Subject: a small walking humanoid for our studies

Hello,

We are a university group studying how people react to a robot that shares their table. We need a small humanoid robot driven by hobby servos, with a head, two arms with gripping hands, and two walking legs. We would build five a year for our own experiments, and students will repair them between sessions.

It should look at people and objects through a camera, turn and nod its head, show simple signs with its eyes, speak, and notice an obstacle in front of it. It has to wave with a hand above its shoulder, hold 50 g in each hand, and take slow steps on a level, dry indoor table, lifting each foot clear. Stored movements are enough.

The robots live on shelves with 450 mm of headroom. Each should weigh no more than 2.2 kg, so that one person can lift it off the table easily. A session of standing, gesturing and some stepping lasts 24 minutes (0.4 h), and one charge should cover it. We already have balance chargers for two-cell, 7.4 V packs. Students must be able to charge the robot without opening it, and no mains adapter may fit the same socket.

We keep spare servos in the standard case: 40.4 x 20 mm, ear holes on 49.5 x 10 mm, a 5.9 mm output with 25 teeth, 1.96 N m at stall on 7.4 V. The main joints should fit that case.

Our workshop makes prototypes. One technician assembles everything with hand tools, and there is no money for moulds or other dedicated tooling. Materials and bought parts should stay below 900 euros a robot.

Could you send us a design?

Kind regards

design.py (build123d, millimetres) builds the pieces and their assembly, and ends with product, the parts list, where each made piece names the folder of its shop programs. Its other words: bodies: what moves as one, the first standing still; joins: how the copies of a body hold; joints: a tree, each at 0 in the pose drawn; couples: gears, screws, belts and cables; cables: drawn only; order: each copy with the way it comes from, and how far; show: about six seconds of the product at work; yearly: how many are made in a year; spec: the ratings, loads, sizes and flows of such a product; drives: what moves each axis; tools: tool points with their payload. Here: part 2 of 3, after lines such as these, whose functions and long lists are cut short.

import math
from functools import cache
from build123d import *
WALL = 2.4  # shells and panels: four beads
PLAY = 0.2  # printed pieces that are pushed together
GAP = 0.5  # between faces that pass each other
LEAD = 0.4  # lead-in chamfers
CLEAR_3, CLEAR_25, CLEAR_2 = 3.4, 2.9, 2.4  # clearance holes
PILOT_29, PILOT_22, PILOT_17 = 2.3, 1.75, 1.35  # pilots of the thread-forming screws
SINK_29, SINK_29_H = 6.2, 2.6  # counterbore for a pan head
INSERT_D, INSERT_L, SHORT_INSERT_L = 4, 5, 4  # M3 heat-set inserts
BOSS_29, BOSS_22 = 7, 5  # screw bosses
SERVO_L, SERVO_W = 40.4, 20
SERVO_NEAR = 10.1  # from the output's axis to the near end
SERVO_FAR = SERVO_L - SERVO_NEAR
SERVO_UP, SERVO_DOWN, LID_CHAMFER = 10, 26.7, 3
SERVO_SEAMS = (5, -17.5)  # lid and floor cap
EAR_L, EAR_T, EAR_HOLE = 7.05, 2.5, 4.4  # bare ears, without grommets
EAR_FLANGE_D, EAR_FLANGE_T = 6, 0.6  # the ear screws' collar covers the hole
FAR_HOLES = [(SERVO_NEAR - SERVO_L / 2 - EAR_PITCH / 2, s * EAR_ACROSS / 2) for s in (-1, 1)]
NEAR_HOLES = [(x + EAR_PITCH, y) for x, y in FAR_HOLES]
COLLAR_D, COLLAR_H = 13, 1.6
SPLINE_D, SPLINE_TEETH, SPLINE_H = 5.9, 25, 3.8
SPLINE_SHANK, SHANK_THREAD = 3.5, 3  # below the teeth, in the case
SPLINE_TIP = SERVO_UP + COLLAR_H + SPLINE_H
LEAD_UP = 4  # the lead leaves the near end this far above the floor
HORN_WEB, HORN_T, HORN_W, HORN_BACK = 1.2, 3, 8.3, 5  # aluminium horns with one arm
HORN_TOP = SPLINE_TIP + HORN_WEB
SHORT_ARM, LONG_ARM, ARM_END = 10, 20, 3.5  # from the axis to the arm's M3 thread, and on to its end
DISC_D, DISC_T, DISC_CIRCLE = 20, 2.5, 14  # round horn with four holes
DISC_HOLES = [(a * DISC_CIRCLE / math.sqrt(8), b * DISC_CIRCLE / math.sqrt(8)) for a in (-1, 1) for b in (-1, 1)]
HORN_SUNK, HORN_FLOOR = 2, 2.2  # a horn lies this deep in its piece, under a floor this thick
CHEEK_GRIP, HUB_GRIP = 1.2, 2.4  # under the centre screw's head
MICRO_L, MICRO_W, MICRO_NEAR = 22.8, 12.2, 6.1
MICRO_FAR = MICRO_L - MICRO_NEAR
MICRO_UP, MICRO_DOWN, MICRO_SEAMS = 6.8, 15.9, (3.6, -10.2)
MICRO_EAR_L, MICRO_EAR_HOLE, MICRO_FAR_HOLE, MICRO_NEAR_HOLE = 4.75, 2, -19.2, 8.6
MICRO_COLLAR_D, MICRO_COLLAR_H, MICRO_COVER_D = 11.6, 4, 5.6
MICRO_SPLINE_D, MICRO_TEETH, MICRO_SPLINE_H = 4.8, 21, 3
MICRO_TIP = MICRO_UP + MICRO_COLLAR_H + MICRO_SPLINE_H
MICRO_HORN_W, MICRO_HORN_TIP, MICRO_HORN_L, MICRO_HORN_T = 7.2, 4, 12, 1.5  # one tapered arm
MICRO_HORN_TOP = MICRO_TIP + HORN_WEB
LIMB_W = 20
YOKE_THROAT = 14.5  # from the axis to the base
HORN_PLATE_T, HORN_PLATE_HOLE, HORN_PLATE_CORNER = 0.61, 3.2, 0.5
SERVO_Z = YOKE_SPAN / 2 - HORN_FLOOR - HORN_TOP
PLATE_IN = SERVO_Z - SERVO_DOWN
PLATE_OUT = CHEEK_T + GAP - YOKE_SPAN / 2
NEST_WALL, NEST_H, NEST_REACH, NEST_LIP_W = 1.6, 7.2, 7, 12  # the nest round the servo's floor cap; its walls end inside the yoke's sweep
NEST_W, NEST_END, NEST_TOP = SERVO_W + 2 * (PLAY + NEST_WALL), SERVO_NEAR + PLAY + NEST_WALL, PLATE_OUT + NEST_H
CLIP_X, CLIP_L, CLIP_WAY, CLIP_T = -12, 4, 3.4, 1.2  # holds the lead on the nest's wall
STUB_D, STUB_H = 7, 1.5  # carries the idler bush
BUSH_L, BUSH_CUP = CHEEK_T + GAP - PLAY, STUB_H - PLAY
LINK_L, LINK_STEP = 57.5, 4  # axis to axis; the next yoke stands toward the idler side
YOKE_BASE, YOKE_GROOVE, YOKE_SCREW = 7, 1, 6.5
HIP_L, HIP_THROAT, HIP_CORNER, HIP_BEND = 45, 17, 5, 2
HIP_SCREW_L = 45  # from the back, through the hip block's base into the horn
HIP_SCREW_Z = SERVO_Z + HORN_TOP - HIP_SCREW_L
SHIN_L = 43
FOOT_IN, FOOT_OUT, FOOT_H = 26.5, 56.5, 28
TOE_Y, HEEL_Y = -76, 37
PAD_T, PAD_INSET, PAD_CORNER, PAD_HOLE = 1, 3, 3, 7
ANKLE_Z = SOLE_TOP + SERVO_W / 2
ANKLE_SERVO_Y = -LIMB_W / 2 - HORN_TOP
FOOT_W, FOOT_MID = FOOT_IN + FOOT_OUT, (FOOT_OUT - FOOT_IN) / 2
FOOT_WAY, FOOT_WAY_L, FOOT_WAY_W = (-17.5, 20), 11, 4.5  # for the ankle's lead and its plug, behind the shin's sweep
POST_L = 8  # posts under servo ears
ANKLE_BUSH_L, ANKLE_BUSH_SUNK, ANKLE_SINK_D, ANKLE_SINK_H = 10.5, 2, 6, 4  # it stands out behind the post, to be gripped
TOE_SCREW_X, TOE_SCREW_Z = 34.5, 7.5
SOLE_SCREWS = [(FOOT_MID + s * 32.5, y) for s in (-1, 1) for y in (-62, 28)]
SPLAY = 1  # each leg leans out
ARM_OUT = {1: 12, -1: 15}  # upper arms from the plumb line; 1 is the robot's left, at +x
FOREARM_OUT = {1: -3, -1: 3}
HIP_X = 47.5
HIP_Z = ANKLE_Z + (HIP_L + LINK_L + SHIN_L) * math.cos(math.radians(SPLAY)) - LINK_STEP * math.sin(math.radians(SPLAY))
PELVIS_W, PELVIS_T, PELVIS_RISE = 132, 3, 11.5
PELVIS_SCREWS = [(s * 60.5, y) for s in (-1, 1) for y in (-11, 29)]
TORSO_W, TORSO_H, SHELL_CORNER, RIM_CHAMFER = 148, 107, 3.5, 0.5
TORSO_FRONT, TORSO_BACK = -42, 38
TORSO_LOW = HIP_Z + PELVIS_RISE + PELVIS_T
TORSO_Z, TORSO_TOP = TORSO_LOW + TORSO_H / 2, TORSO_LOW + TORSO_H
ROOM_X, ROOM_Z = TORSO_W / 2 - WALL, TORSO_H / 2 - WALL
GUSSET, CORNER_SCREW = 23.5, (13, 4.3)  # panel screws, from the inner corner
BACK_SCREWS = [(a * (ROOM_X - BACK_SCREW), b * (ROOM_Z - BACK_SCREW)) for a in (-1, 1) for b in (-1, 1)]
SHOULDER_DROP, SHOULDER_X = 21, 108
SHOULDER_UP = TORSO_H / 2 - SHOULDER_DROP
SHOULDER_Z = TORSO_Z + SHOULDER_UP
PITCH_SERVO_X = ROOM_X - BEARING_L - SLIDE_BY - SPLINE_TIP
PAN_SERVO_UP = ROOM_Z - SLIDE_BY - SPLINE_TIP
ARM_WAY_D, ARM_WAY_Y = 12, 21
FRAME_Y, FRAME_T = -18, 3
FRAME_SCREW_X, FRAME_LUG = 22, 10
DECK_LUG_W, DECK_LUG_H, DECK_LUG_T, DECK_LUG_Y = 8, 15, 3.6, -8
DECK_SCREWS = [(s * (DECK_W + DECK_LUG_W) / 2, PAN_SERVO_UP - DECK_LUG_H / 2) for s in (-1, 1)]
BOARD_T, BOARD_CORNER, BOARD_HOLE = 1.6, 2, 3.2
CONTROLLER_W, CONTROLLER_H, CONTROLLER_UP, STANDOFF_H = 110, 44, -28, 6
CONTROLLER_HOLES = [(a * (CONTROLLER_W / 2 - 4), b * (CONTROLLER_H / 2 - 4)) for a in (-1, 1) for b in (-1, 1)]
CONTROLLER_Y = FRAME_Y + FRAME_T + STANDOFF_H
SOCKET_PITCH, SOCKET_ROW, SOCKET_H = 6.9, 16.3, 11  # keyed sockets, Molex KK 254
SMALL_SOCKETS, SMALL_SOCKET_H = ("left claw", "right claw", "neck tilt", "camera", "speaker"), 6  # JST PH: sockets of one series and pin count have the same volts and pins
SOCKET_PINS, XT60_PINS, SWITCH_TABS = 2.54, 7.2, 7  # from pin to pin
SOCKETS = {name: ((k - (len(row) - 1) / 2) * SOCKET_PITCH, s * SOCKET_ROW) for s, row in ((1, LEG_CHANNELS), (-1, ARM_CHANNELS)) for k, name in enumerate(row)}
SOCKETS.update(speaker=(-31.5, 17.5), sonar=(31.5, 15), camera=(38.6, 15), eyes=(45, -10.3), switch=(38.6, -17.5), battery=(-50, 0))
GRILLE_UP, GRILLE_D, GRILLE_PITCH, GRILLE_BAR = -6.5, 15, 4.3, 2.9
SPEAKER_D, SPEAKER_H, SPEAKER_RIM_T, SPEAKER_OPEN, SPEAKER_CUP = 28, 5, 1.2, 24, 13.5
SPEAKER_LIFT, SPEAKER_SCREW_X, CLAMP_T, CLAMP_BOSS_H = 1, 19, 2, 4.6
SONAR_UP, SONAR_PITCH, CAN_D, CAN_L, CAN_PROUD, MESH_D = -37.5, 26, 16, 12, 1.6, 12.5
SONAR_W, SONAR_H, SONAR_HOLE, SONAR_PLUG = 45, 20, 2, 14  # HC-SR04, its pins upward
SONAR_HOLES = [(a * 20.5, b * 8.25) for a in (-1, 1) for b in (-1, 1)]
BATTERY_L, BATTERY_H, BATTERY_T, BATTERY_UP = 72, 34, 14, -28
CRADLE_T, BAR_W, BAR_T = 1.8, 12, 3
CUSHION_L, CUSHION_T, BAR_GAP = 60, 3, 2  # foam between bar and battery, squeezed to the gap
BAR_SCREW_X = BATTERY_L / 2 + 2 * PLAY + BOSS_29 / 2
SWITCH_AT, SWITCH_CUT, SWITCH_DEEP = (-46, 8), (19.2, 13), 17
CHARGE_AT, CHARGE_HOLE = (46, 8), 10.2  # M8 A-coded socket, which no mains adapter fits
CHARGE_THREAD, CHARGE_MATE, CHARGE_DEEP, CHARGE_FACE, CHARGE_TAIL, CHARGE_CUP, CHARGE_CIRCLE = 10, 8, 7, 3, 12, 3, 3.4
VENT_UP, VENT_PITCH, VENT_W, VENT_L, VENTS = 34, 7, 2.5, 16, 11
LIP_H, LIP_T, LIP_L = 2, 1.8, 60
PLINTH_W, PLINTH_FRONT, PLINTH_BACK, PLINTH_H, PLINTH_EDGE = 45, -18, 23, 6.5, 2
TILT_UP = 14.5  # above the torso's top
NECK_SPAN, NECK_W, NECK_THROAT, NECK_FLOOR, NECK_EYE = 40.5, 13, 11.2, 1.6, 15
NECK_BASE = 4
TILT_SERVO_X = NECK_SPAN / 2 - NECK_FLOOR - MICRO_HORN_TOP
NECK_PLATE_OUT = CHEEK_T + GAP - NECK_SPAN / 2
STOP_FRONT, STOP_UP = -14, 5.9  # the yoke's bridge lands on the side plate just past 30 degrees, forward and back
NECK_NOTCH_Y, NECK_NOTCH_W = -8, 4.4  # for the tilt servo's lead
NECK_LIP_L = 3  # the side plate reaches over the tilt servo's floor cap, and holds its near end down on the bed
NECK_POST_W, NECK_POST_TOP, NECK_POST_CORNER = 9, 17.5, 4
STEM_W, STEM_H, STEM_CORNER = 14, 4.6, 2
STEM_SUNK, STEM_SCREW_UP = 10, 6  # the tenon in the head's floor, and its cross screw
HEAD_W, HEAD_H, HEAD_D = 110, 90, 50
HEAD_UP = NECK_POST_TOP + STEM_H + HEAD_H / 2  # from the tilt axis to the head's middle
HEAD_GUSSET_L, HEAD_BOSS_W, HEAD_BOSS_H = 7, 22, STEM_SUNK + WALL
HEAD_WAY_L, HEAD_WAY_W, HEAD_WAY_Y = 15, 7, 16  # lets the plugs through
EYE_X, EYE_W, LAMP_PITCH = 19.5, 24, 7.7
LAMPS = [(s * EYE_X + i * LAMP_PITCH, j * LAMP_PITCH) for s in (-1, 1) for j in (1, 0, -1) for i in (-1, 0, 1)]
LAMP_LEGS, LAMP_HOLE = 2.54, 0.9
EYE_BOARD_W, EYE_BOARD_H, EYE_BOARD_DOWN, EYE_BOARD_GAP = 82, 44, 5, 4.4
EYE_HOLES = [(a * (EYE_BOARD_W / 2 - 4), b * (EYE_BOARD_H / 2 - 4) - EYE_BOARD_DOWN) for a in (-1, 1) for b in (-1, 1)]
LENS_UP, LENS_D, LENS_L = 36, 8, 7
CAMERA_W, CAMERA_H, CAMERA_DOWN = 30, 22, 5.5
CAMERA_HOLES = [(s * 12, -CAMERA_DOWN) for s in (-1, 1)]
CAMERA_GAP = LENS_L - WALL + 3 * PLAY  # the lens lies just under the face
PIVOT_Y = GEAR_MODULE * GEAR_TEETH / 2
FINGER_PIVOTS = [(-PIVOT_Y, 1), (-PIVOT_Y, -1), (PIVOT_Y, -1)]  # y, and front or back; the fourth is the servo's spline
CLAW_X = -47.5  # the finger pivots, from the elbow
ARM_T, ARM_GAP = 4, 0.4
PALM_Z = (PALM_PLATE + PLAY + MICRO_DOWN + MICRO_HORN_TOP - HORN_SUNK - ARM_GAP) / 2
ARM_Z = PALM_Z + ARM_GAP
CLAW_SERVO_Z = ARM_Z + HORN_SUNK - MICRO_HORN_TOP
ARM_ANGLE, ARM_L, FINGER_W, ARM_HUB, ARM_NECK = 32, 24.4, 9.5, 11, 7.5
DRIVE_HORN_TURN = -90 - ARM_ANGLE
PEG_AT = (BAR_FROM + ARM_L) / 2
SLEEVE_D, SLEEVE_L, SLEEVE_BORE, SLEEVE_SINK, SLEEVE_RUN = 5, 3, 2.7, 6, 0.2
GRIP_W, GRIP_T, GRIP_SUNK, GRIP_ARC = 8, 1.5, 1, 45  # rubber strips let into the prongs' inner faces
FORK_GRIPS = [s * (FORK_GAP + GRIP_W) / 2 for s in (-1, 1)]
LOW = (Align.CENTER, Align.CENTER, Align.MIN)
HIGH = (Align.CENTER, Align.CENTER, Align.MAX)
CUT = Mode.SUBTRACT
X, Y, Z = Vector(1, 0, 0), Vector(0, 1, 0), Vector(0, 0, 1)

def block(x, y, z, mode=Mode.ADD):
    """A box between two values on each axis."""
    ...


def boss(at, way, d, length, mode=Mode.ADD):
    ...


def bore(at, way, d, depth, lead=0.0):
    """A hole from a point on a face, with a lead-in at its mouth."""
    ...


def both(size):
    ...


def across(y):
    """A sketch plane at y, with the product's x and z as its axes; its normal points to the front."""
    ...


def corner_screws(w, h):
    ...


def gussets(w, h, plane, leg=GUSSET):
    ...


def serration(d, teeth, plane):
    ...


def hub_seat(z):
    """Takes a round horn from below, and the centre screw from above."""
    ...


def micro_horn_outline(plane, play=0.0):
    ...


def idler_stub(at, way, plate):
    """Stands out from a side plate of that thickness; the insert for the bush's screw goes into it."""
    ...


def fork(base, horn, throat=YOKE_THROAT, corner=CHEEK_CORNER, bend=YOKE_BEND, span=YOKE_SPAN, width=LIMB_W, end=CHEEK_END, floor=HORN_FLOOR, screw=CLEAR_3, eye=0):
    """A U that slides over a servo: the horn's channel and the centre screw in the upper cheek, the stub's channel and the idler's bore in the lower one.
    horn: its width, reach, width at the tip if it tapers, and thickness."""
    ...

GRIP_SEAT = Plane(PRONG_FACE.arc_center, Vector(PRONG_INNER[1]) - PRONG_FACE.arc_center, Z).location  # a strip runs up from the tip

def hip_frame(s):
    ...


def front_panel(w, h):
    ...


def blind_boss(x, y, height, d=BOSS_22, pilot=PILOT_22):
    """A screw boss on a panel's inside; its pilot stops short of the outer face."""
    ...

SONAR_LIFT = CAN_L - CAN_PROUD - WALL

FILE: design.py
def make_back_panel():
    """With the battery's cradle, the switch, the charge socket and vents."""
    with BuildPart() as panel:
        with BuildSketch():
            RectangleRounded(TORSO_W, TORSO_H, SHELL_CORNER)
            with Locations(*BACK_SCREWS):
                Circle(CLEAR_3 / 2, mode=CUT)
            with Locations(SWITCH_AT):
                Rectangle(*SWITCH_CUT, mode=CUT)
            with Locations(CHARGE_AT):
                Circle(CHARGE_HOLE / 2, mode=CUT)
            with Locations((0, VENT_UP)):
                with GridLocations(VENT_PITCH, 0, VENTS, 1):
                    SlotOverall(VENT_L, VENT_W, rotation=90, mode=CUT)
        extrude(amount=WALL)
        chamfer(panel.faces().sort_by(Axis.Z)[0].outer_wire().edges(), RIM_CHAMFER)
        for s in (-1, 1):  # lips that find the shell
            block((s * (ROOM_X - PLAY - LIP_T), s * (ROOM_X - PLAY)), both(LIP_L), (WALL, WALL + LIP_H))
            block(both(LIP_L), (s * (ROOM_Z - PLAY - LIP_T), s * (ROOM_Z - PLAY)), (WALL, WALL + LIP_H))
        with BuildSketch(Plane.XY.offset(WALL)):
            with Locations((0, BATTERY_UP)):
                RectangleRounded(BATTERY_L + 2 * (PLAY + CRADLE_T), BATTERY_H + 2 * (PLAY + CRADLE_T), CRADLE_T)
                Rectangle(BATTERY_L + 2 * PLAY, BATTERY_H + 2 * PLAY, mode=CUT)
        extrude(amount=BATTERY_T / 2)
        for x in both(2 * BAR_SCREW_X):
            blind_boss(x, BATTERY_UP, BATTERY_T + BAR_GAP, BOSS_29, PILOT_29)
    return panel.part


def make_battery_bar():
    with BuildPart() as bar:
        with BuildSketch():
            SlotCenterToCenter(2 * BAR_SCREW_X, BAR_W)
            with Locations(*[(x, 0) for x in both(2 * BAR_SCREW_X)]):
                Circle(CLEAR_3 / 2, mode=CUT)
        extrude(amount=BAR_T)
    return bar.part


def make_battery_cushion():
    with BuildPart() as cushion:
        with BuildSketch():
            SlotOverall(CUSHION_L, BAR_W)
        extrude(amount=CUSHION_T)
    return cushion.part


def make_controller_board():
    with BuildPart() as board:
        with BuildSketch():
            RectangleRounded(CONTROLLER_W, CONTROLLER_H, BOARD_CORNER)
            with Locations(*CONTROLLER_HOLES):
                Circle(BOARD_HOLE / 2, mode=CUT)
        extrude(amount=BOARD_T)
    return board.part


# ---- Neck and head
def make_plinth():
    """Turntable on the pan servo; it holds the tilt servo by the far ear and under a lip, and its side plate stops the head both ways. z = 0 is the torso's top."""
    horn, bed = PAN_SERVO_UP + HORN_TOP - TORSO_H / 2, TILT_UP - MICRO_W / 2
    floor, high, roof = TILT_SERVO_X - MICRO_DOWN, TILT_UP + STOP_UP, bed + MICRO_W + PLAY
    with BuildPart() as plinth:
        block(both(PLINTH_W), (PLINTH_FRONT, PLINTH_BACK), (GAP, PLINTH_H))
        fillet(plinth.faces().sort_by(Axis.Z)[-1].edges().filter_by(Axis.Y), PLINTH_EDGE)
        boss((0, 0, GAP), -Z, DISC_D, GAP - horn)
        chamfer(plinth.edges().sort_by(Axis.Z)[0], LEAD)
        block((floor, TILT_SERVO_X + MICRO_UP), (-MICRO_NEAR - MICRO_EAR_L, MICRO_FAR + PLAY), (PLINTH_H, bed))
        hub_seat(horn)
        block((NECK_PLATE_OUT, floor), (STOP_FRONT, PLINTH_BACK), (PLINTH_H, high))
        block((NECK_PLATE_OUT, floor), (STOP_FRONT, NECK_NOTCH_Y), (TILT_UP - NECK_NOTCH_W / 2, TILT_UP + NECK_NOTCH_W / 2), CUT)
        block((floor, TILT_SERVO_X), (MICRO_FAR + PLAY, PLINTH_BACK), (PLINTH_H, high))
        block((NECK_PLATE_OUT, floor), both(MICRO_W), (high, roof))
        block((NECK_PLATE_OUT, floor + NECK_LIP_L), both(MICRO_W), (roof, roof + NEST_WALL))
        chamfer(plinth.edges(Select.LAST).filter_by(Axis.Y).group_by(Axis.X)[-1].sort_by(Axis.Z)[0], LEAD)
        idler_stub((NECK_PLATE_OUT, 0, TILT_UP), -X, floor - NECK_PLATE_OUT)
        bore((TILT_SERVO_X, -MICRO_FAR_HOLE, TILT_UP), -X, PILOT_17, POST_L, LEAD)
    return plinth.part


def stem_outline(plane, wide=STEM_W, corner=STEM_CORNER, play=0.0):
    """The plane's x runs from front to back."""
    with BuildSketch(plane) as outline:
        RectangleRounded(NECK_W + play, wide + play, corner)
    return outline.sketch


def make_neck_yoke():
    """Yoke, post and stem in one. The stem ends in a tenon that is sunk in the head's floor."""
    top, floor = NECK_THROAT + NECK_BASE, NECK_POST_TOP + STEM_H
    with BuildPart() as yoke:
        add(fork(NECK_BASE, (MICRO_HORN_W, MICRO_HORN_L, MICRO_HORN_TIP, MICRO_HORN_T), NECK_THROAT, NECK_W / 2 - GAP,
                 span=NECK_SPAN, width=NECK_W, end=NECK_EYE / 2, floor=NECK_FLOOR, screw=CLEAR_25, eye=NECK_EYE))
        post, tenon = stem_outline(Plane.YZ.offset(NECK_POST_TOP), NECK_POST_W, NECK_POST_CORNER), stem_outline(Plane.YZ.offset(floor))
        extrude(post, amount=top - NECK_POST_TOP)
        loft([post, tenon], ruled=True)
        extrude(tenon, amount=STEM_SUNK)
        chamfer(yoke.faces().sort_by(Axis.X)[-1].edges(), 2 * LEAD)
        bore((floor + STEM_SCREW_UP, NECK_W / 2, 0), -Y, PILOT_29, NECK_W, LEAD)
    return yoke.part


def make_head_shell():
    seat, back, floor = WALL - HEAD_D / 2, HEAD_D / 2 - WALL, -HEAD_H / 2
    with BuildPart() as shell:
        with BuildSketch(across(HEAD_D / 2)):
            RectangleRounded(HEAD_W, HEAD_H, SHELL_CORNER)
        extrude(amount=HEAD_D)
        chamfer(shell.faces().filter_by(Axis.Y).edges(), RIM_CHAMFER)
        with BuildSketch(across(back)):
            RectangleRounded(HEAD_W - 2 * WALL, HEAD_H - 2 * WALL, SHELL_CORNER - WALL)
        extrude(amount=HEAD_D, mode=CUT)
        seats = gussets(HEAD_W, HEAD_H, across(seat + HEAD_GUSSET_L))
        extrude(seats, amount=HEAD_GUSSET_L)
        for wide, thin in zip(seats.faces(), gussets(HEAD_W, HEAD_H, across(seat + HEAD_GUSSET_L + GUSSET), -PLAY).faces()):
            loft([wide, thin])  # the gussets grow out of the corners, so that they print without support
        for x, z in corner_screws(HEAD_W, HEAD_H):
            bore((x, seat, z), Y, INSERT_D, INSERT_L + 1.5)
        block(both(HEAD_BOSS_W), (-HEAD_BOSS_W / 2, back), (floor + WALL, floor + HEAD_BOSS_H))
        extrude(stem_outline(Plane((0, 0, floor), Y, Z), play=PLAY), amount=STEM_SUNK, mode=CUT)
        bore((0, -HEAD_BOSS_W / 2, floor + STEM_SCREW_UP), Y, CLEAR_3, HEAD_BOSS_W / 2)
        with BuildSketch(Plane.XY.offset(floor)):
            with Locations((0, HEAD_WAY_Y)):
                SlotOverall(HEAD_WAY_L, HEAD_WAY_W)
        extrude(amount=HEAD_BOSS_H, mode=CUT)
    return shell.part


def make_face_panel():
    with BuildPart() as panel:
        add(front_panel(HEAD_W, HEAD_H))
        for x in both(2 * EYE_X):
            block((x - EYE_W / 2, x + EYE_W / 2), both(EYE_W), (0, WALL), CUT)
        bore((0, LENS_UP, WALL), -Z, LENS_D + GAP, WALL, LEAD)
        for x, y in EYE_HOLES:
            blind_boss(x, y, EYE_BOARD_GAP)
        for x, y in CAMERA_HOLES:
            blind_boss(x, LENS_UP + y, CAMERA_GAP)
    return panel.part


def make_eye_board():
    """The lamps stand on its underside, z = 0."""
    with BuildPart() as board:
        with BuildSketch():
            with Locations((0, -EYE_BOARD_DOWN)):
                RectangleRounded(EYE_BOARD_W, EYE_BOARD_H, BOARD_CORNER)
            with Locations(*EYE_HOLES):
                Circle(CLEAR_2 / 2, mode=CUT)
            with Locations(*[(x + dx, y) for x, y in LAMPS for dx in both(LAMP_LEGS)]):
                Circle(LAMP_HOLE / 2, mode=CUT)
        extrude(amount=BOARD_T)
    return board.part


# ---- Bought units
def seams(heights, length, width, near, corner):
    """The joints of a servo's lid and floor cap."""
    with BuildPart() as rings:
        with BuildSketch(*[Plane.XY.offset(z) for z in heights]):
            with Locations((near - length / 2, 0)):
                Rectangle(length + 1, width + 1)
                RectangleRounded(length - 0.5, width - 0.5, corner, mode=CUT)
        extrude(amount=0.25)
    return rings.part


def servo_case(near_ear):
    with BuildPart() as case:
        block((-SERVO_FAR, SERVO_NEAR), both(SERVO_W), (-SERVO_DOWN, SERVO_UP))
        chamfer(case.edges().filter_by(Axis.Y).group_by(Axis.Z)[-1].sort_by(Axis.X)[0], LID_CHAMFER)
        fillet(case.edges().filter_by(Axis.Z), 1)
        add(seams(SERVO_SEAMS, SERVO_L, SERVO_W, SERVO_NEAR, 0.75), mode=CUT)
        with BuildSketch():
            with Locations((-SERVO_FAR - EAR_L, 0)):
                RectangleRounded(SERVO_L + EAR_L + (EAR_L if near_ear else -SERVO_NEAR), SERVO_W, 1.6, align=(Align.MIN, Align.CENTER))
            with Locations(*FAR_HOLES, *NEAR_HOLES):
                Circle(EAR_HOLE / 2, mode=CUT)
        extrude(amount=EAR_T)
        boss((0, 0, SERVO_UP), Z, COLLAR_D, COLLAR_H)
        boss((-8, 0, SERVO_UP), Z, 10, COLLAR_H)  # cover of the last gear but one
        block((-26, -16), both(15), (SERVO_UP - 0.3, SERVO_UP), CUT)  # recess of the label
        bore((0, 0, SERVO_UP + COLLAR_H), -Z, SPLINE_D + 0.1, SPLINE_SHANK)
        block((SERVO_NEAR - 1.5, SERVO_NEAR), both(4.5), (LEAD_UP - SERVO_DOWN - 1.4, LEAD_UP - SERVO_DOWN + 1.4), CUT)  # the lead's outlet
    return case.part


def make_servo():
    return servo_case(near_ear=True)


def make_limb_servo():
    """The same case; the yoke's base leaves no room for the near ear, which is sawn off flush."""
    return servo_case(near_ear=False)


def spline(d, teeth, height, tip, screw):
    with BuildPart() as output:
        boss((0, 0, tip - height + LEAD / 2), -Z, d, SPLINE_SHANK + LEAD / 2)
        extrude(serration(d, teeth, Plane.XY.offset(tip)), amount=LEAD / 2 - height)
        bore((0, 0, tip), -Z, screw, height + SHANK_THREAD)
    return output.part


def make_servo_output():
    return spline(SPLINE_D, SPLINE_TEETH, SPLINE_H, SPLINE_TIP, 3)


def horn(outline, thick, hub, d, teeth, height, tip, screw):
    """The outline lies on the horn's top face."""
    with BuildPart() as part:
        extrude(outline, amount=-thick)
        boss((0, 0, tip), -Z, hub, height - GAP)
        extrude(serration(d, teeth, Plane.XY.offset(tip)), amount=-height, mode=CUT)
        bore((0, 0, tip), Z, screw + 0.2, HORN_WEB)
    return part.part


def arm_horn(arm):
    with BuildSketch(Plane.XY.offset(HORN_TOP)) as outline:
        with Locations((-HORN_BACK, 0)):
            RectangleRounded(HORN_BACK + arm + ARM_END, HORN_W, 1.5, align=(Align.MIN, Align.CENTER))
        with Locations((arm, 0)):
            Circle(3 / 2, mode=CUT)
    return horn(outline.sketch, HORN_T, HORN_W - PLAY, SPLINE_D, SPLINE_TEETH, SPLINE_H, SPLINE_TIP, 3)


def make_long_horn():
    return arm_horn(LONG_ARM)


def make_short_horn():
    return arm_horn(SHORT_ARM)


def make_round_horn():
    with BuildSketch(Plane.XY.offset(HORN_TOP)) as outline:
        Circle(DISC_D / 2)
        with Locations(*DISC_HOLES):
            Circle(CLEAR_2 / 2, mode=CUT)
    return horn(outline.sketch, DISC_T, HORN_W - PLAY, SPLINE_D, SPLINE_TEETH, SPLINE_H, SPLINE_TIP, 3)


def make_micro_servo():
    with BuildPart() as case:
        block((-MICRO_FAR, MICRO_NEAR), both(MICRO_W), (-MICRO_DOWN, MICRO_UP))
        fillet(case.edges().filter_by(Axis.Z), 0.6)
        add(seams(MICRO_SEAMS, MICRO_L, MICRO_W, MICRO_NEAR, 0.35), mode=CUT)
        with BuildSketch():
            with Locations((MICRO_NEAR - MICRO_L / 2, 0)):
                RectangleRounded(MICRO_L + 2 * MICRO_EAR_L, MICRO_W, 1)
            with Locations((MICRO_FAR_HOLE, 0), (MICRO_NEAR_HOLE, 0)):
                Circle(MICRO_EAR_HOLE / 2, mode=CUT)
        extrude(amount=EAR_T)
        boss((0, 0, MICRO_UP), Z, MICRO_COLLAR_D, MICRO_COLLAR_H)
        boss((-MICRO_COLLAR_D / 2 - MICRO_COVER_D * 0.15, 0, MICRO_UP), Z, MICRO_COVER_D, MICRO_COLLAR_H)
        bore((0, 0, MICRO_UP + MICRO_COLLAR_H), -Z, MICRO_SPLINE_D + 0.1, SPLINE_SHANK)
        block((MICRO_NEAR - 1.5, MICRO_NEAR), both(4), (LEAD_UP - MICRO_DOWN - 1.2, LEAD_UP - MICRO_DOWN + 1.2), CUT)  # the lead's outlet
    return case.part


def make_micro_output():
    return spline(MICRO_SPLINE_D, MICRO_TEETH, MICRO_SPLINE_H, MICRO_TIP, 2.5)


def make_micro_horn():
    return horn(micro_horn_outline(Plane.XY.offset(MICRO_HORN_TOP)), MICRO_HORN_T, MICRO_HORN_W - PLAY, MICRO_SPLINE_D, MICRO_TEETH, MICRO_SPLINE_H, MICRO_TIP, 2.5)


def make_sonar_board():
    with BuildPart() as sonar:
        block(both(SONAR_W), both(SONAR_H), (0, BOARD_T))
        for x, y in SONAR_HOLES:
            bore((x, y, 0), Z, SONAR_HOLE, BOARD_T)
        block(both(10.2), (SONAR_H / 2 - 2.5, SONAR_H / 2 + SONAR_PLUG), (BOARD_T, BOARD_T + 2.5))  # the four pins with the lead's plug on them
        for x in both(SONAR_PITCH):
            block((x - 2, x + 2), both(9), (BOARD_T, 2 * BOARD_T))  # chips
    return sonar.part


def make_sonar_can():
    with BuildPart() as can:
        Cylinder(CAN_D / 2, CAN_L, align=HIGH)
        chamfer(can.edges().sort_by(Axis.Z)[0], LEAD)
        bore((0, 0, -CAN_L), Z, MESH_D, 1.5)
    return can.part


def make_sonar_mesh():
    with BuildPart() as mesh:
        boss((0, 0, 1.5 - CAN_L), -Z, MESH_D, 0.8)
    return mesh.part


def make_speaker():
    with BuildPart() as speaker:
        with BuildSketch(Plane.XZ):
            Polygon((0, 1.2), (SPEAKER_CUP / 3, 2), (SPEAKER_OPEN / 2, 0.5), (SPEAKER_OPEN / 2, 0), (SPEAKER_D / 2, 0), (SPEAKER_D / 2, SPEAKER_RIM_T), (SPEAKER_OPEN / 2 - 0.3, SPEAKER_RIM_T),
                    (SPEAKER_OPEN / 2 - 1, 3.1), (SPEAKER_CUP / 2, 3.1), (SPEAKER_CUP / 2, SPEAKER_H), (0, SPEAKER_H), align=None)
        revolve(axis=Axis.Z)
    return speaker.part


def make_camera():
    with BuildPart() as camera:
        block(both(CAMERA_W), (-CAMERA_DOWN - CAMERA_H / 2, CAMERA_H / 2 - CAMERA_DOWN), (0, BOARD_T))
        for x, y in CAMERA_HOLES:
            bore((x, y, 0), Z, CLEAR_2, BOARD_T)
        block(both(9), both(9), (-3, 0))  # lens holder
        boss((0, 0, 0), -Z, LENS_D, LENS_L)
        bore((0, 0, -LENS_L), Z, 2.5, 0.5, 0.5)
        block(both(12), (-15, -11), (BOARD_T, BOARD_T + 5))  # socket
    return camera.part


def make_battery():
    with BuildPart() as battery:
        Box(BATTERY_L, BATTERY_H, BATTERY_T, align=LOW)
        fillet(battery.edges().filter_by(Axis.X), 2.5)
    return battery.part


def make_power_switch():
    """Snap-in rocker switch, 21 x 15."""
    with BuildPart() as switch:
        block(both(21), both(15), (0, 2))
        block(both(19), both(12.7), (-11, 0))
        with BuildSketch(Plane.XZ):
            Polygon((-8.3, 2), (8.3, 2), (8.3, 5), (0, 3.2), (-8.3, 3), align=None)  # rocker
            for s in (-1, 1):
                Polygon(*[(s * 9.5, -WALL), (s * 9.5, -8), (s * 10.2, -WALL)][::s], align=None)  # snap wedges
        extrude(amount=5, both=True)
        for x in both(SWITCH_TABS):
            block((x - 0.4, x + 0.4), both(4.8), (-SWITCH_DEEP, -11))
    return switch.part


CHARGE_PINS = [Vector(0, -CHARGE_CIRCLE / 2).rotate(Axis.Z, 120 * k) for k in range(3)]


def make_charge_socket():
    """Its flange sits on z = 0. The keyed core has three sunk contacts, and their solder cups stand out behind."""
    with BuildPart() as socket:
        boss((0, 0, 0), Z, 13, CHARGE_FACE)
        chamfer(socket.edges().sort_by(Axis.Z)[-1], LEAD)
        boss((0, 0, 0), -Z, CHARGE_THREAD, CHARGE_TAIL)
        bore((0, 0, CHARGE_FACE), -Z, CHARGE_MATE, CHARGE_DEEP)
        boss((0, 0, CHARGE_FACE - CHARGE_DEEP), Z, 5.4, CHARGE_DEEP - GAP)
        block(both(0.9), (2.35, 3), (CHARGE_FACE - CHARGE_DEEP, CHARGE_FACE), CUT)
        for pin in CHARGE_PINS:
            bore(pin + Z * CHARGE_FACE, -Z, 1, CHARGE_DEEP)
            boss(pin - Z * CHARGE_TAIL, -Z, 1.4, CHARGE_CUP)
    return socket.part


def make_socket_nut():
    with BuildPart() as nut:
        with BuildSketch():
            RegularPolygon(12 / 2, 6, major_radius=False)
            Circle(CHARGE_THREAD / 2, mode=CUT)
        extrude(amount=2.5)
    return nut.part


def make_lamp():
    with BuildPart() as lamp:
        boss((0, 0, 0), Z, 3, 5.16)
        fillet(lamp.edges().sort_by(Axis.Z)[-1], 1.45)
        boss((0, 0, 0), Z, 3.8, 1)
        for x in both(LAMP_LEGS):
            block((x - 0.25, x + 0.25), both(0.5), (-4, 0))
    return lamp.part


def make_screw(d, length, head_d, head_h, key=0.0, point=False, dome=0.5):
    """A cross recess, or a hexagon socket of that key; a point on thread-forming screws."""
    with BuildPart() as screw:
        Cylinder(head_d / 2, head_h, align=LOW)
        fillet(screw.edges().sort_by(Axis.Z)[-1], dome * head_h)
        with BuildSketch(Plane.XY.offset(head_h)):
            if key:
                RegularPolygon(key / 2, 6, major_radius=False)
            else:
                Rectangle(d, d / 4)
                Rectangle(d / 4, d)
        extrude(amount=-0.6 * head_h, mode=CUT)
        tip = 0.8 * d if point else 0.12 * d
        boss((0, 0, 0), -Z, d, length - tip)
        with Locations((0, 0, -length)):
            Cone(0.1 * d if point else d / 2 - tip, d / 2, tip, align=LOW)
    return screw.part


def make_ear_screw():
    """DIN 968: a pan head on a collar."""
    with BuildPart() as screw:
        add(make_screw(2.2, 9.5, 4.2, 2, point=True))
        boss((0, 0, 0), Z, EAR_FLANGE_D, EAR_FLANGE_T)
    return screw.part


def make_sunk_screw(d, length, head_d, key):
    """The head's top lies on z = 0."""
    with BuildPart() as screw:
        Cylinder(d / 2, length, align=HIGH)
        chamfer(screw.edges().sort_by(Axis.Z)[0], d / 10)
        Cone(d / 2, head_d / 2, (head_d - d) / 2, align=HIGH)
        with BuildSketch():
            RegularPolygon(key / 2, 6, major_radius=False)
        extrude(amount=-0.4 * d, mode=CUT)
    return screw.part


def make_finger_sleeve():
    with BuildPart() as sleeve:
        Cylinder(SLEEVE_D / 2, SLEEVE_L, align=LOW)
        chamfer(sleeve.edges().filter_by(GeomType.CIRCLE), 0.2)
        Cylinder(SLEEVE_BORE / 2, SLEEVE_L, align=LOW, mode=CUT)
    return sleeve.part


def make_insert(d, hole, length):
    with BuildPart() as tube:
        Cylinder(d / 2, length, align=HIGH)
        Hole(hole / 2)
    return tube.part


# ---- Where each copy stands, on which body, and the order in which it goes in
# Every metric screw at a joint goes in with a threadlocker that plastics bear; it isn't listed as a join
PLACES, BODIES, JOINS, JOINTS, DRIVES, COUPLES, TOOLS = {}, {"torso": []}, [], [], [], [], []
FLIP = Rot(180, 0, 0)
STANDARD = {"rated": 0.98, "peak": 1.96, "speed": 375, "brake": False}  # 7.4 V; rated is half the stall torque
STRONG = {"rated": 1.6, "peak": 3.2, "speed": 460, "brake": False}
MICRO = {"rated": 0.09, "peak": 0.18, "speed": 600, "brake": False}  # 5 V


def frame(at, x, z):
    return Plane(at, x, z).location


def point(place, *at):
    return [round(v, 3) for v in (place * Pos(*at)).position]


def way(place, direction):
    return [round(v, 6) for v in (place * Pos(direction)).position - place.position]


def copy(piece, place, body):
    PLACES.setdefault(piece, []).append(place)
    name = f"{piece}-{len(PLACES[piece])}"
    BODIES.setdefault(body, []).append(name)
    return name


def first(*names):
    return {"put": list(names)}


def step(names, place, direction=Z, travel=30):
    """These copies come in from that direction of the place."""
    return {"put": names, "from": way(place, direction), "travel": travel}


def screws(piece, places, body, travel=30):
    return step([copy(piece, place, body) for place in places], places[0], Z, travel)


def inserts(places, host, body, piece="Insert"):
    done = screws(piece, places, body, 10)
    JOINS.extend([name, host, "press"] for name in done["put"])
    return done


def group(name, steps, place, direction, travel):
    return [{"group": name, "steps": steps}, step(["@" + name], place, direction, travel)]


def axis(name, on, moves, place, direction, limits, servo=None, rating=STANDARD, **more):
    JOINTS.append({"name": name, "type": "hinge", "on": on, "moves": moves, "at": point(place, 0, 0, 0), "axis": list(direction), "range": list(limits), **more})
    if servo:
        DRIVES.append({"joint": name, "by": servo, **rating})


def arm_raised(side):
    """The hanging claw is in the way of the leg, and the body in the way of the forearm."""
    return {f"{side} shoulder roll": 60}


def stub_insert(seat, host, body):
    """The seat is the stub's end; its z points outward."""
    return inserts([seat], host, body, "Short insert")


def idler(seat, body):
    """The bush and its screw, from outside through the cheek."""
    bush = seat * Pos(0, 0, -BUSH_CUP)
    return [step([copy("Idler bush", bush, body)], bush, Z, 10), screws("Bush screw", [bush * Pos(0, 0, BUSH_L)], body, 12)]


def limb_joint(holder, held, turned, held_body, turned_body, hip=False):
    """A limb servo in its holder, and a yoke on it. Gives the servo, the steps that mount it, the step for its horn, and those that close the joint."""
    case, output, kind = held * Pos(0, 0, SERVO_Z), turned * Pos(0, 0, SERVO_Z), "Hip servo" if hip else "Limb servo"
    servo = [copy(kind, case, held_body), copy(f"{kind} output", output, turned_body)]
    seat = held * Pos(0, 0, PLATE_OUT - STUB_H) * FLIP
    mount = [stub_insert(seat, holder, held_body), step(servo, held, X if hip else Z, 60),
             screws("Ear screw", [case * Pos(x, y, EAR_T) for x, y in FAR_HOLES], held_body)]
    horn_on = step([copy("Long horn" if hip else "Short horn", output, turned_body)], turned, Z, 8)
    close = [screws("Centre screw", [output * Pos(0, 0, HORN_TOP + CHEEK_GRIP)], turned_body, 12)]
    if hip:
        close.append(screws("Hip screw", [turned * Pos(LONG_ARM, 0, HIP_SCREW_Z) * FLIP], turned_body, HIP_SCREW_L + 10))
    else:
        plate = output * Pos(SHORT_ARM, 0, HORN_TOP + CHEEK_GRIP)
        close += [step([copy("Horn plate", plate, turned_body)], plate, Z, 8), screws("Horn screw", [plate * Pos(0, 0, HORN_PLATE_T)], turned_body, 12)]
    return servo, mount, horn_on, close + idler(seat, held_body)


def eared_servo(case, output, held_body, turned_body, direction=Z, travel=45):
    """Gives the servo, the step that puts it in, and the step for its screws."""
    servo = [copy("Servo", case, held_body), copy("Servo output", output, turned_body)]
    return servo, [step(servo, case, direction, travel), screws("Ear screw", [case * Pos(x, y, EAR_T) for x, y in FAR_HOLES + NEAR_HOLES], held_body, 35)]


def round_horn(output, body):
    """Screwed to its piece from the servo's side, before it goes on the spline."""
    return [step([copy("Round horn", output, body)], output, -Z, 10), screws("Disc screw", [output * Pos(x, y, HORN_TOP - DISC_T) * FLIP for x, y in DISC_HOLES], body, 15)]


def hub_on_horn(piece, place, output, body):
    return [*group(f"{body} hub", [first(copy(piece, place, body)), *round_horn(output, body)], output, Z, 25),
            screws("Pivot screw", [output * Pos(0, 0, HORN_TOP + HUB_GRIP)], body)]


def yoke_on_block(place, body):
    heads = [place * frame((YOKE_THROAT + SINK_29_H, 0, z), Y, -X) for z in both(2 * YOKE_SCREW)]
    return [step([copy("Yoke", place, body)], place, -X, 10), screws("Tapping screw", heads, body)]


def panel_screws(panel, holes, body):
    return screws("Panel screw", [panel * Pos(x, y, 0) * FLIP for x, y in holes], body, 15)


def panel_inserts(panel, holes, host, body):
    return inserts([panel * Pos(x, y, WALL) * FLIP for x, y in holes], host, body)

def build_foot(s, side, ankle):
    """The ankle is closed on the bare sole. Gives those steps, and the ones that bring the shell down over the shin and shut the foot."""
    body, shin = f"{side} foot", f"{side} shin"
    floor = Pos(ankle.position - Z * ANKLE_Z)
    case = floor * frame((0, ANKLE_SERVO_Y, ANKLE_Z), -s * X, Y)
    output = ankle * frame((0, ANKLE_SERVO_Y, 0), Z, Y)
    toe, toe_holes = floor * frame((s * FOOT_MID, TOE_Y, 0), -X, Y), [(x, TOE_SCREW_Z) for x in both(2 * TOE_SCREW_X)]
    sole, seat = copy(f"{side.title()} sole", floor, body), ankle * frame((0, LIMB_W / 2 - ANKLE_BUSH_SUNK, 0), X, Y)
    servo, (servo_on, ear_screws) = eared_servo(case, output, body, shin, -Z, 15)
    pad = copy("Sole pad", floor * Pos(s * FOOT_MID, (TOE_Y + HEEL_Y) / 2, 0), body)
    JOINS.append([pad, sole, "glue"])
    joint = [*round_horn(output, shin), servo_on, *group(f"{side} sole", [first(sole), panel_inserts(toe, toe_holes, sole, body)], floor, -Z, 30), ear_screws,
             step([copy("Ankle bush", seat, shin)], seat, Z, 15), screws("Ankle screw", [seat * Pos(0, 0, ANKLE_BUSH_L - ANKLE_SINK_H)], shin, 40)]
    cover = [step([copy(f"{side.title()} foot shell", floor, body)], ankle, Z, 75),
             screws("Tapping screw", [floor * Pos(s * x, y, PAD_T + SINK_29_H) * FLIP for x, y in SOLE_SCREWS], body, 15),
             step([copy("Toe panel", toe, body)], toe, -Z, 10), panel_screws(toe, toe_holes, body), step([pad], floor, -Z, 5)]
    FRAMES[side].update(ankle=case, floor=floor)
    axis(f"{side} ankle", shin, body, ankle, -s * Y, (SPLAY - 20, SPLAY + 20), servo)
    return joint, cover


def build_leg(s, side, pelvis):
    """Gives the steps that mount the hip's servo in the pelvis, and those that hang the leg on it."""
    hip, thigh, shin = f"{side} hip", f"{side} thigh", f"{side} shin"
    leg = Pos(s * HIP_X, 0, HIP_Z) * Rot(0, -s * SPLAY, 0)
    held, turned = Pos(0, 0, HIP_Z) * hip_frame(s), leg * frame((0, 0, 0), -Z, -Y)
    pitch = leg * frame((0, 0, -HIP_L), Z, -s * X)
    knee = pitch * Pos(-LINK_L, 0, -LINK_STEP)
    servo, in_pelvis, horn_on, close = limb_joint(pelvis, held, turned, "torso", hip, hip=True)
    axis(f"{side} hip roll", "torso", hip, leg, -s * Y, (-21 - SPLAY, 40 - SPLAY), servo, STRONG, after={**arm_raised(side), f"{SIDES[-s]} hip roll": 10})  # the other leg makes way
    steps = [horn_on, *group(hip, [first(copy("Hip block", turned, hip)), *yoke_on_block(pitch, hip)], turned, X, 35), *close]
    holder = copy(LINKS[s], pitch, thigh)
    servo, mount, horn_on, close = limb_joint(holder, pitch, pitch, thigh, hip)
    axis(f"{side} hip pitch", hip, thigh, pitch, way(leg, X), (-60, 60), servo)
    steps += [*group(thigh, [first(holder), *mount, horn_on], pitch, -X, 30), *close]
    holder = copy(f"{side.title()} shin", knee, shin)
    servo, mount, horn_on, close = limb_joint(holder, knee, knee, shin, thigh)
    axis(f"{side} knee", thigh, shin, knee, way(leg, X), (0, 90), servo)
    joint, cover = build_foot(s, side, leg * Pos(s * LINK_STEP, 0, -HIP_L - LINK_L - SHIN_L))
    FRAMES[side].update(roll=held, pitch=pitch, knee=knee)
    return in_pelvis, steps + [*group(shin, [first(holder), mount[0], *joint, *mount[1:], *cover, horn_on], knee, -X, 30), *close]


def build_claw(s, side, forearm, holder):
    """The gear at -x is the driven one in both claws; the forked finger is the outer one."""
    body, fingers = f"{side} forearm", {-1: f"{side} driven finger", 1: f"{side} idler finger"}
    pivots = {k: forearm * Pos(CLAW_X, -k * PIVOT_Y, 0) * Rot(0, 0, -90) for k in fingers}
    case = pivots[-1] * Pos(0, 0, CLAW_SERVO_Z) * Rot(0, 0, 180)
    output = pivots[-1] * Pos(0, 0, CLAW_SERVO_Z) * Rot(0, 0, DRIVE_HORN_TURN)
    servo = [copy("Micro servo", case, body), copy("Micro servo output", output, fingers[-1])]
    seats = [forearm * Pos(CLAW_X, y, face * PALM_Z) * Rot(90 - 90 * face, 0, 0) for y, face in FINGER_PIVOTS]
    steps = [*[inserts([seat], holder, body, "Small insert") for seat in seats], step(servo, forearm, -X, 20),
             screws("Micro ear screw", [case * Pos(x, 0, 0) * FLIP for x in (MICRO_FAR_HOLE, MICRO_NEAR_HOLE)], body),
             step([copy("Micro horn", output, fingers[-1])], forearm, Z, 10)]
    gears = {}
    for k, moving in fingers.items():
        gears[k] = copy("Drive gear" if k < 0 else "Idler gear", pivots[k] * Pos(0, 0, ARM_Z), moving)
        back = pivots[k] * Rot(0, 0, k * ARM_ANGLE) * Rot(0, 180, 0) * Pos(0, 0, ARM_Z)
        place, (piece, grips) = pivots[k] * Rot(0, 90 - 90 * k, 0), ("Fork finger", FORK_GRIPS) if k == s else ("Single finger", [0])
        prong, pads = copy(piece, place, moving), [copy("Finger pad", place * GRIP_SEAT * Pos(0, 0, z), moving) for z in grips]
        JOINS.extend([pad, prong, "glue"] for pad in pads)
        steps += [step([gears[k]], forearm, Z, 40), *group(moving, [first(prong), step(pads, place * GRIP_SEAT * Rot(0, 0, GRIP_ARC / 2), -X, 5)], forearm, -Z, 50),
                  step([copy("Back arm", back, moving)], back, Z, 10), screws("Finger screw", [back * Pos(0, -PEG_AT, ARM_T)], moving, 20)]
    steps.append(screws("Micro screw", [pivots[-1] * Pos(0, 0, ARM_Z + HORN_SUNK + CHEEK_GRIP)], fingers[-1], 10))
    for seat in seats:
        steps += [step([copy("Finger sleeve", seat, body)], seat, Z, 10), screws("Micro screw", [seat * Pos(0, 0, SLEEVE_L)], body, 10)]
    axis(f"{side} claw", body, fingers[-1], pivots[-1], Y, (-12, 33), servo, MICRO, after=arm_raised(side))
    axis(f"{side} claw idler", body, fingers[1], pivots[1], Y, (-33, 12))
    COUPLES.append({"follows": f"{side} claw idler", "drive": f"{side} claw", "ratio": -1, "between": [gears[1], gears[-1]]})
    TOOLS.append({"on": holder, "at": point(forearm, CLAW_X - 50, 0, 0), "payload_kg": 0.05})
    FRAMES[side].update(claw=case)
    return steps


def build_arm(s, side, output):
    shoulder, upper, lower = f"{side} shoulder", f"{side} upper arm", f"{side} forearm"
    yoke = frame((s * SHOULDER_X, 0, SHOULDER_Z), -s * X, -Y)
    arm = Pos(s * SHOULDER_X, 0, SHOULDER_Z) * Rot(0, -s * ARM_OUT[s], 0) * frame((0, 0, 0), Z, -Y)
    elbow, bent = arm * Pos(-LINK_L, 0, -LINK_STEP), FOREARM_OUT[s] - ARM_OUT[s]
    forearm = elbow * Rot(0, 0, s * bent)
    steps = [*hub_on_horn("Shoulder block", output, output, shoulder), *yoke_on_block(yoke, shoulder)]
    link = copy(LINKS[s], arm, upper)
    servo, mount, horn_on, close = limb_joint(link, arm, yoke, upper, shoulder)
    axis(f"{side} shoulder roll", shoulder, upper, arm, -s * Y, (-ARM_OUT[s], 150 - ARM_OUT[s]), servo, after={f"{side} elbow": -bent})  # the arm hangs plumb only when it is straight
    steps += [*group(upper, [first(link), *mount, horn_on], yoke, -X, 35), *close]
    holder = copy("Forearm", forearm, lower)
    servo, mount, horn_on, close = limb_joint(holder, forearm, elbow, lower, upper)
    axis(f"{side} elbow", upper, lower, elbow, -s * Y, (-80 - bent, 80 - bent), servo, after=arm_raised(side))
    FRAMES[side].update(arm=arm, forearm=forearm)
    return steps + [*group(lower, [first(holder), *mount, horn_on, *build_claw(s, side, forearm, holder)], elbow, -X, 30), *close]


def build_head(pan):
    tilt = frame((0, 0, TORSO_TOP + TILT_UP), Z, X)
    steps = hub_on_horn("Plinth", Pos(0, 0, TORSO_TOP), pan, "neck")
    output, seat = tilt * Pos(0, 0, TILT_SERVO_X), tilt * Pos(0, 0, NECK_PLATE_OUT - STUB_H) * FLIP
    servo = [copy("Micro servo", TILT_SERVO, "neck"), copy("Micro servo output", output, "head")]
    axis("neck tilt", "neck", "head", tilt, X, (-30, 30), servo, MICRO)
    steps += [stub_insert(seat, "Plinth-1", "neck"), step(servo, tilt, Z, 40), screws("Micro ear screw", [TILT_SERVO * Pos(MICRO_FAR_HOLE, 0, EAR_T)], "neck"),
              step([copy("Micro horn", output, "head")], tilt, Z, 10)]
    holes = corner_screws(HEAD_W, HEAD_H)
    eyes = copy("Eye board", EYE_BOARD, "head")
    lamps = [copy("Eye lamp", EYE_BOARD * Pos(x, y, 0) * FLIP, "head") for x, y in LAMPS]
    JOINS.extend([lamp, eyes, "solder"] for lamp in lamps)
    face = [first(copy("Face panel", FACE, "head")), *group("eyes", [first(eyes), step(lamps, FACE, -Z, 8)], FACE, Z, 15),
            screws("Board screw", [EYE_BOARD * Pos(x, y, BOARD_T) for x, y in EYE_HOLES], "head"),
            step([copy("Camera", CAMERA, "head")], FACE, Z, 15), screws("Board screw", [CAMERA * Pos(x, y, BOARD_T) for x, y in CAMERA_HOLES], "head")]
    shell = copy("Head shell", HEAD, "head")
    head = [first(shell), panel_inserts(FACE, holes, shell, "head"), step([copy("Neck yoke", tilt, "head")], HEAD, -Z, 15),
            screws("Stem screw", [HEAD * frame((0, -HEAD_BOSS_W / 2, STEM_SCREW_UP - HEAD_H / 2), X, -Y)], "head"),
            *group("face", face, FACE, -Z, 30), panel_screws(FACE, holes, "head")]
    return steps + [*group("head", head, HEAD, Z, 30), screws("Neck screw", [output * Pos(0, 0, MICRO_HORN_TOP + CHEEK_GRIP)], "head", 12), *idler(seat, "neck")]


def build_chest():
    speaker, clamp = CHEST * Pos(0, GRILLE_UP, WALL + SPEAKER_LIFT), CHEST * Pos(0, GRILLE_UP, WALL + CLAMP_BOSS_H)
    sonar = [copy("Sonar board", SONAR, "torso"), *[copy(piece, SONAR * Pos(x, 0, 0), "torso") for piece in ("Sonar can", "Sonar mesh") for x in both(SONAR_PITCH)]]
    panel, gasket = copy("Chest panel", CHEST, "torso"), copy("Speaker gasket", CHEST * Pos(0, GRILLE_UP, WALL), "torso")
    JOINS.append([gasket, panel, "glue"])  # the foam is self-adhesive
    steps = [first(panel), step([gasket], CHEST), step([copy("Speaker", speaker, "torso")], CHEST), step([copy("Speaker clamp", clamp, "torso")], CHEST),
             screws("Board screw", [clamp * Pos(x, 0, CLAMP_T) for x in both(2 * SPEAKER_SCREW_X)], "torso"),
             step(sonar, CHEST), screws("Sonar screw", [SONAR * Pos(x, y, BOARD_T) for x, y in SONAR_HOLES], "torso")]
    return [*group("chest", steps, CHEST, -Z, 30), panel_screws(CHEST, corner_screws(TORSO_W, TORSO_H), "torso")]


def build_back():
    bar = BACK * Pos(0, BATTERY_UP, WALL + BATTERY_T + BAR_GAP)
    panel, switch = copy("Back panel", BACK, "torso"), copy("Power switch", SWITCH, "torso")
    holder, cushion = copy("Battery bar", bar, "torso"), copy("Battery cushion", bar * Pos(0, 0, -CUSHION_T), "torso")
    JOINS.extend([[switch, panel, "snap"], [cushion, holder, "glue"]])
    steps = [first(panel), step([switch], BACK, -Z), step([copy("Charge socket", CHARGE, "torso")], BACK, -Z),
             step([copy("Socket nut", BACK * Pos(*CHARGE_AT, WALL), "torso")], BACK), step([copy("Battery", BACK * Pos(0, BATTERY_UP, WALL), "torso")], BACK),
             *group("bar", [first(holder), step([cushion], BACK, -Z, 5)], BACK, Z, 30), screws("Tapping screw", [bar * Pos(x, 0, BAR_T) for x in both(2 * BAR_SCREW_X)], "torso")]
    return [*group("back", steps, BACK, -Z, 40), panel_screws(BACK, BACK_SCREWS, "torso")]


def build_robot():
    shell = copy("Torso shell", TORSO, "torso")
    order = [first(shell), panel_inserts(CHEST, corner_screws(TORSO_W, TORSO_H), shell, "torso"), panel_inserts(BACK, BACK_SCREWS, shell, "torso")]
    inner = [first(copy("Inner frame", TORSO, "torso")), step([copy("Controller board", CONTROLLER, "torso")], CONTROLLER, Z, 60),
             screws("Tapping screw", [CONTROLLER * Pos(x, y, BOARD_T) for x, y in CONTROLLER_HOLES], "torso", 60)]
    pelvis = copy("Pelvis", Pos(0, 0, HIP_Z), "torso")
    hips, legs = zip(*[build_leg(s, side, pelvis) for s, side in SIDES.items()])
    order += [*group("frame", inner, TORSO, Y, 65),
              screws("Tapping screw", [TORSO * frame((x, FRAME_Y + FRAME_T, ROOM_Z - FRAME_LUG / 2), X, Y) for x in both(2 * FRAME_SCREW_X)], "torso", 70),
              *group("pelvis", sum(hips, [first(pelvis)]), TORSO, -Z, 10), screws("Pelvis screw", [Pos(x, y, HIP_Z + PELVIS_RISE) * FLIP for x, y in PELVIS_SCREWS], "torso", 40)]
    servo, mount = eared_servo(PAN_SERVO, PAN_OUTPUT, "torso", "neck")
    axis("neck pan", "torso", "neck", PAN_SERVO, Z, (-80, 80), servo)
    order += [*group("pan", [first(copy("Pan tray", TORSO, "torso")), *mount], TORSO, Y, 65),
              screws("Tapping screw", [TORSO * frame((x, DECK_LUG_Y + DECK_LUG_T, z), X, Y) for x, z in DECK_SCREWS], "torso", 60)]
    for s, side in SIDES.items():
        servo, mount = eared_servo(PITCH_SERVO[s], PITCH_SERVO[s], "torso", f"{side} shoulder", -s * Y, 55)
        axis(f"{side} shoulder pitch", "torso", f"{side} shoulder", PITCH_SERVO[s], -X, (-90, 90), servo)
        order += mount
    order = sum(legs, order)
    for s, side in SIDES.items():
        order += build_arm(s, side, PITCH_SERVO[s])
    return order + build_head(PAN_OUTPUT) + build_chest() + build_back()


SIDES, LINKS = {1: "left", -1: "right"}, {1: "Link", -1: "Mirrored link"}
FRAMES = {side: {} for side in SIDES.values()}
TORSO, HEAD = Pos(0, 0, TORSO_Z), Pos(0, 0, TORSO_TOP + TILT_UP + HEAD_UP)
CHEST, BACK = TORSO * frame((0, TORSO_FRONT, 0), -X, Y), TORSO * frame((0, TORSO_BACK + WALL, 0), X, -Y)
FACE = HEAD * frame((0, -HEAD_D / 2, 0), -X, Y)
EYE_BOARD, CAMERA = FACE * Pos(0, 0, WALL + EYE_BOARD_GAP), FACE * Pos(0, LENS_UP, WALL + CAMERA_GAP)
SWITCH, CHARGE = BACK * Pos(*SWITCH_AT) * FLIP, BACK * Pos(*CHARGE_AT) * FLIP
SONAR = CHEST * Pos(0, SONAR_UP, WALL + SONAR_LIFT)
CONTROLLER = TORSO * frame((0, CONTROLLER_Y, CONTROLLER_UP), -X, Y)
PAN_OUTPUT = TORSO * Pos(0, 0, PAN_SERVO_UP)
PAN_SERVO = PAN_OUTPUT * Rot(0, 0, -90)
PITCH_SERVO = {s: frame((s * PITCH_SERVO_X, 0, SHOULDER_Z), Z, s * X) for s in SIDES}
TILT_SERVO = frame((TILT_SERVO_X, 0, TORSO_TOP + TILT_UP), -Y, X)
ORDER = build_robot()


# ---- Leads. A station is a body and a point, with a heading where that is fixed.
# Each lead but the pack's balance lead ends in a keyed plug at the controller, and the long ones include an extension; only the cores are drawn
SIGNAL_CORE, SERVO_CORE, POWER_CORE = 1, 1.4, 3.6  # 0.14 and 0.33 mm2, and 2.5 in silicone
SERVO_CORES = (SERVO_CORE, ["#d5d8d8 plastic"] * 3)
PACK_OUTLET_Y = TORSO_BACK - BATTERY_T / 2 - POWER_CORE / 2 - GAP  # just in front of the cradle
RED, BLACK = "red plastic", "black plastic"
POLES = ((1, RED), (-1, BLACK))


def lead(stations, cores=SERVO_CORES):
    """One cable for each core; the cores lie against each other round the lead's middle."""
    d, colours = cores
    points = [Vector(station[1]) for station in stations]
    runs = [(b - a).normalized() for a, b in zip(points, points[1:])]
    headings = [(Vector(station[2]) if len(station) > 2 else before + after).normalized() for station, before, after in zip(stations, runs[:1] + runs, runs + runs[-1:])]
    sides = [Plane(points[0], z_dir=headings[0]).x_dir]
    for a, b in zip(headings, headings[1:]):
        sides.append((sides[-1] - (a + b) * (sides[-1].dot(b) / (1 + a.dot(b)))).normalized())
    out = d / 2 / math.sin(math.pi / len(colours)) if len(colours) > 1 else 0
    return [{"d": d, "finish": colour, "through": [[station[0], [round(v, 2) for v in p + side.rotate(Axis((0, 0, 0), h), 360 * k / len(colours)) * out], [round(v, 3) for v in h]]
                                                   for station, p, h, side in zip(stations, points, headings, sides)]} for k, colour in enumerate(colours)]


def on(body, place, at, heading=None):
    return (body, point(place, *at), way(place, Vector(heading))) if heading else (body, point(place, *at))


def inside(x, y, z, heading=None):
    return on("torso", TORSO, (x, y, z), heading)


def plugged(name, rising, lane=14):
    """The last bend of a lead, from above or below, into its socket on the controller."""
    (x, y), heights = SOCKETS[name], (SOCKET_H, SMALL_SOCKET_H) if name in SMALL_SOCKETS else (SOCKET_H,)
    return [inside(-x, lane, CONTROLLER_UP + y - rising * (lane - CONTROLLER_Y - BOARD_T - SOCKET_H), (0, 0, rising)), *[on("torso", CONTROLLER, (x, y, BOARD_T + z), -Z) for z in heights]]


def limb_outlet(body, place, side):
    """Out of a limb servo's near end, round the case's corner inside the yoke's groove, and along the nest's wall through the clip."""
    y, z = side * (SERVO_W + CLIP_WAY) / 2, NEST_TOP + CLIP_WAY / 2
    return [on(body, place, (SERVO_NEAR, 0, PLATE_IN + LEAD_UP), (1, side / 4, 0)), on(body, place, (14, side * 5.5, z - 1.4), (0, side, 0.2)),
            on(body, place, (11.2, side * 10.9, z - 0.3), (-1, side * 0.7, 0.1)), on(body, place, (5, y, z), -X), on(body, place, (CLIP_X - CLIP_L, y, z), -X)]


def through_floor(x, y, name):
    return [("torso", (x, y, HIP_Z - 10), Z), ("torso", (x, y, TORSO_LOW + WALL), Z), *plugged(name, 1)]


# The free loops between the clips and the torso: each point moves with the link that it hangs by
SLACK = {
    "left hip pitch": [("thigh", 52, 14, 90), ("thigh", 40, 14, 110), ("hip", 27, 54, 131), ("torso", 10, 19, 136)],
    "left knee": [("shin", 64, 16, 35), ("shin", 55, 38, 44), ("thigh", 41, 60, 104), ("hip", 25, 23, 123), ("torso", 10, 12, 137)],
    "left ankle": [("shin", 28, 30, 46), ("shin", 26, 30, 55), ("thigh", 43, 18, 84), ("hip", 31, 32, 122), ("torso", 6, 13, 133)],
    "right hip pitch": [("thigh", -57, 17, 91), ("thigh", -41, 35, 102), ("thigh", -24, 39, 103), ("hip", -3, 17, 102), ("torso", -20, 13, 121)],
    "right knee": [("shin", -62, 16, 34), ("shin", -39, 27, 42), ("shin", -22, 23, 53), ("thigh", 3, -3, 63), ("thigh", 7, -16, 78), ("hip", -1, -16, 109)],
    "right ankle": [("shin", -29, 22, 45), ("shin", -6, 22, 55), ("thigh", 13, 21, 72), ("thigh", 11, 20, 84), ("hip", -3, 17, 94), ("torso", -21, 17, 115)],
    "left shoulder roll": [("upper arm", 89, 14, 224), ("upper arm", 103, 70, 251), ("shoulder", 110, 48, 283), ("shoulder", 100, 35, 282), ("shoulder", 87, 28, 268)],
    "left elbow": [("forearm", 95, 17, 176), ("forearm", 92, 58, 193), ("upper arm", 89, 6, 212), ("upper arm", 93, 3, 233), ("shoulder", 90, 53, 248)],
    "left claw": [("forearm", 90, 42, 164), ("forearm", 99, 51, 177), ("forearm", 102, 45, 191), ("upper arm", 91, 23, 211), ("upper arm", 91, 24, 230), ("shoulder", 93, 73, 250)],
    "right shoulder roll": [("upper arm", -92, 14, 223), ("upper arm", -102, 67, 250), ("shoulder", -110, 49, 287), ("shoulder", -101, 34, 290), ("shoulder", -87, 27, 270)],
    "right elbow": [("forearm", -100, 15, 172), ("forearm", -99, 59, 191), ("upper arm", -90, 10, 211), ("upper arm", -94, 5, 233), ("shoulder", -90, 53, 248)],
    "right claw": [("forearm", -154, 41, 163), ("forearm", -137, 55, 171), ("forearm", -122, 49, 189), ("upper arm", -116, 43, 208), ("upper arm", -114, 42, 230), ("shoulder", -90, 37, 264)],
}


def slack(side, joint):
    return [(link if link == "torso" else f"{side} {link}", tuple(at)) for link, *at in SLACK[f"{side} {joint}"]]


def leg_leads(s, side):
    f, foot = FRAMES[side], f"{side} foot"
    x, y = FOOT_WAY
    in_foot = [on(foot, f["ankle"], (SERVO_NEAR, 0, LEAD_UP - SERVO_DOWN), X), on(foot, f["floor"], (-s * 21, -37, 10), Y),  # low along the inner wall, under the shin's sweep
               on(foot, f["floor"], (-s * 21, 8, 7.5), Y), on(foot, f["floor"], (s * x, y, FOOT_H - 8), Z), on(foot, f["floor"], (s * x, y, FOOT_H + 1), Z)]
    return [
        lead([on("torso", f["roll"], (SERVO_NEAR, 0, PLATE_IN + LEAD_UP), X), ("torso", (s * 66, 24, HIP_Z + 2), Y), ("torso", (s * 54, 35, HIP_Z + 1), -s * X), ("torso", (s * 22, 32, HIP_Z - 14)),
              ("torso", (s * 7, 21, HIP_Z - 19)), *through_floor(s * 2, 15.5, f"{side} hip roll")]),
        lead([*limb_outlet(f"{side} thigh", f["pitch"], s), *slack(side, "hip pitch"), *through_floor(s * 5.5, 13, f"{side} hip pitch")]),
        lead([*limb_outlet(f"{side} shin", f["knee"], s), *slack(side, "knee"), *through_floor(s * 5.5, 9.5, f"{side} knee")]),
        lead([*in_foot, *slack(side, "ankle"), *through_floor(s * 2, 11.5, f"{side} ankle")])]


def through_side(s, dy, dz, name):
    y, z = ARM_WAY_Y + dy, SHOULDER_UP + dz
    return [inside(s * (TORSO_W / 2 + 1), y, z, (-s, 0, 0)), inside(s * (ROOM_X - 2), y, z, (-s, 0, 0)), inside(s * 32, 16, 10), *plugged(name, -1)]
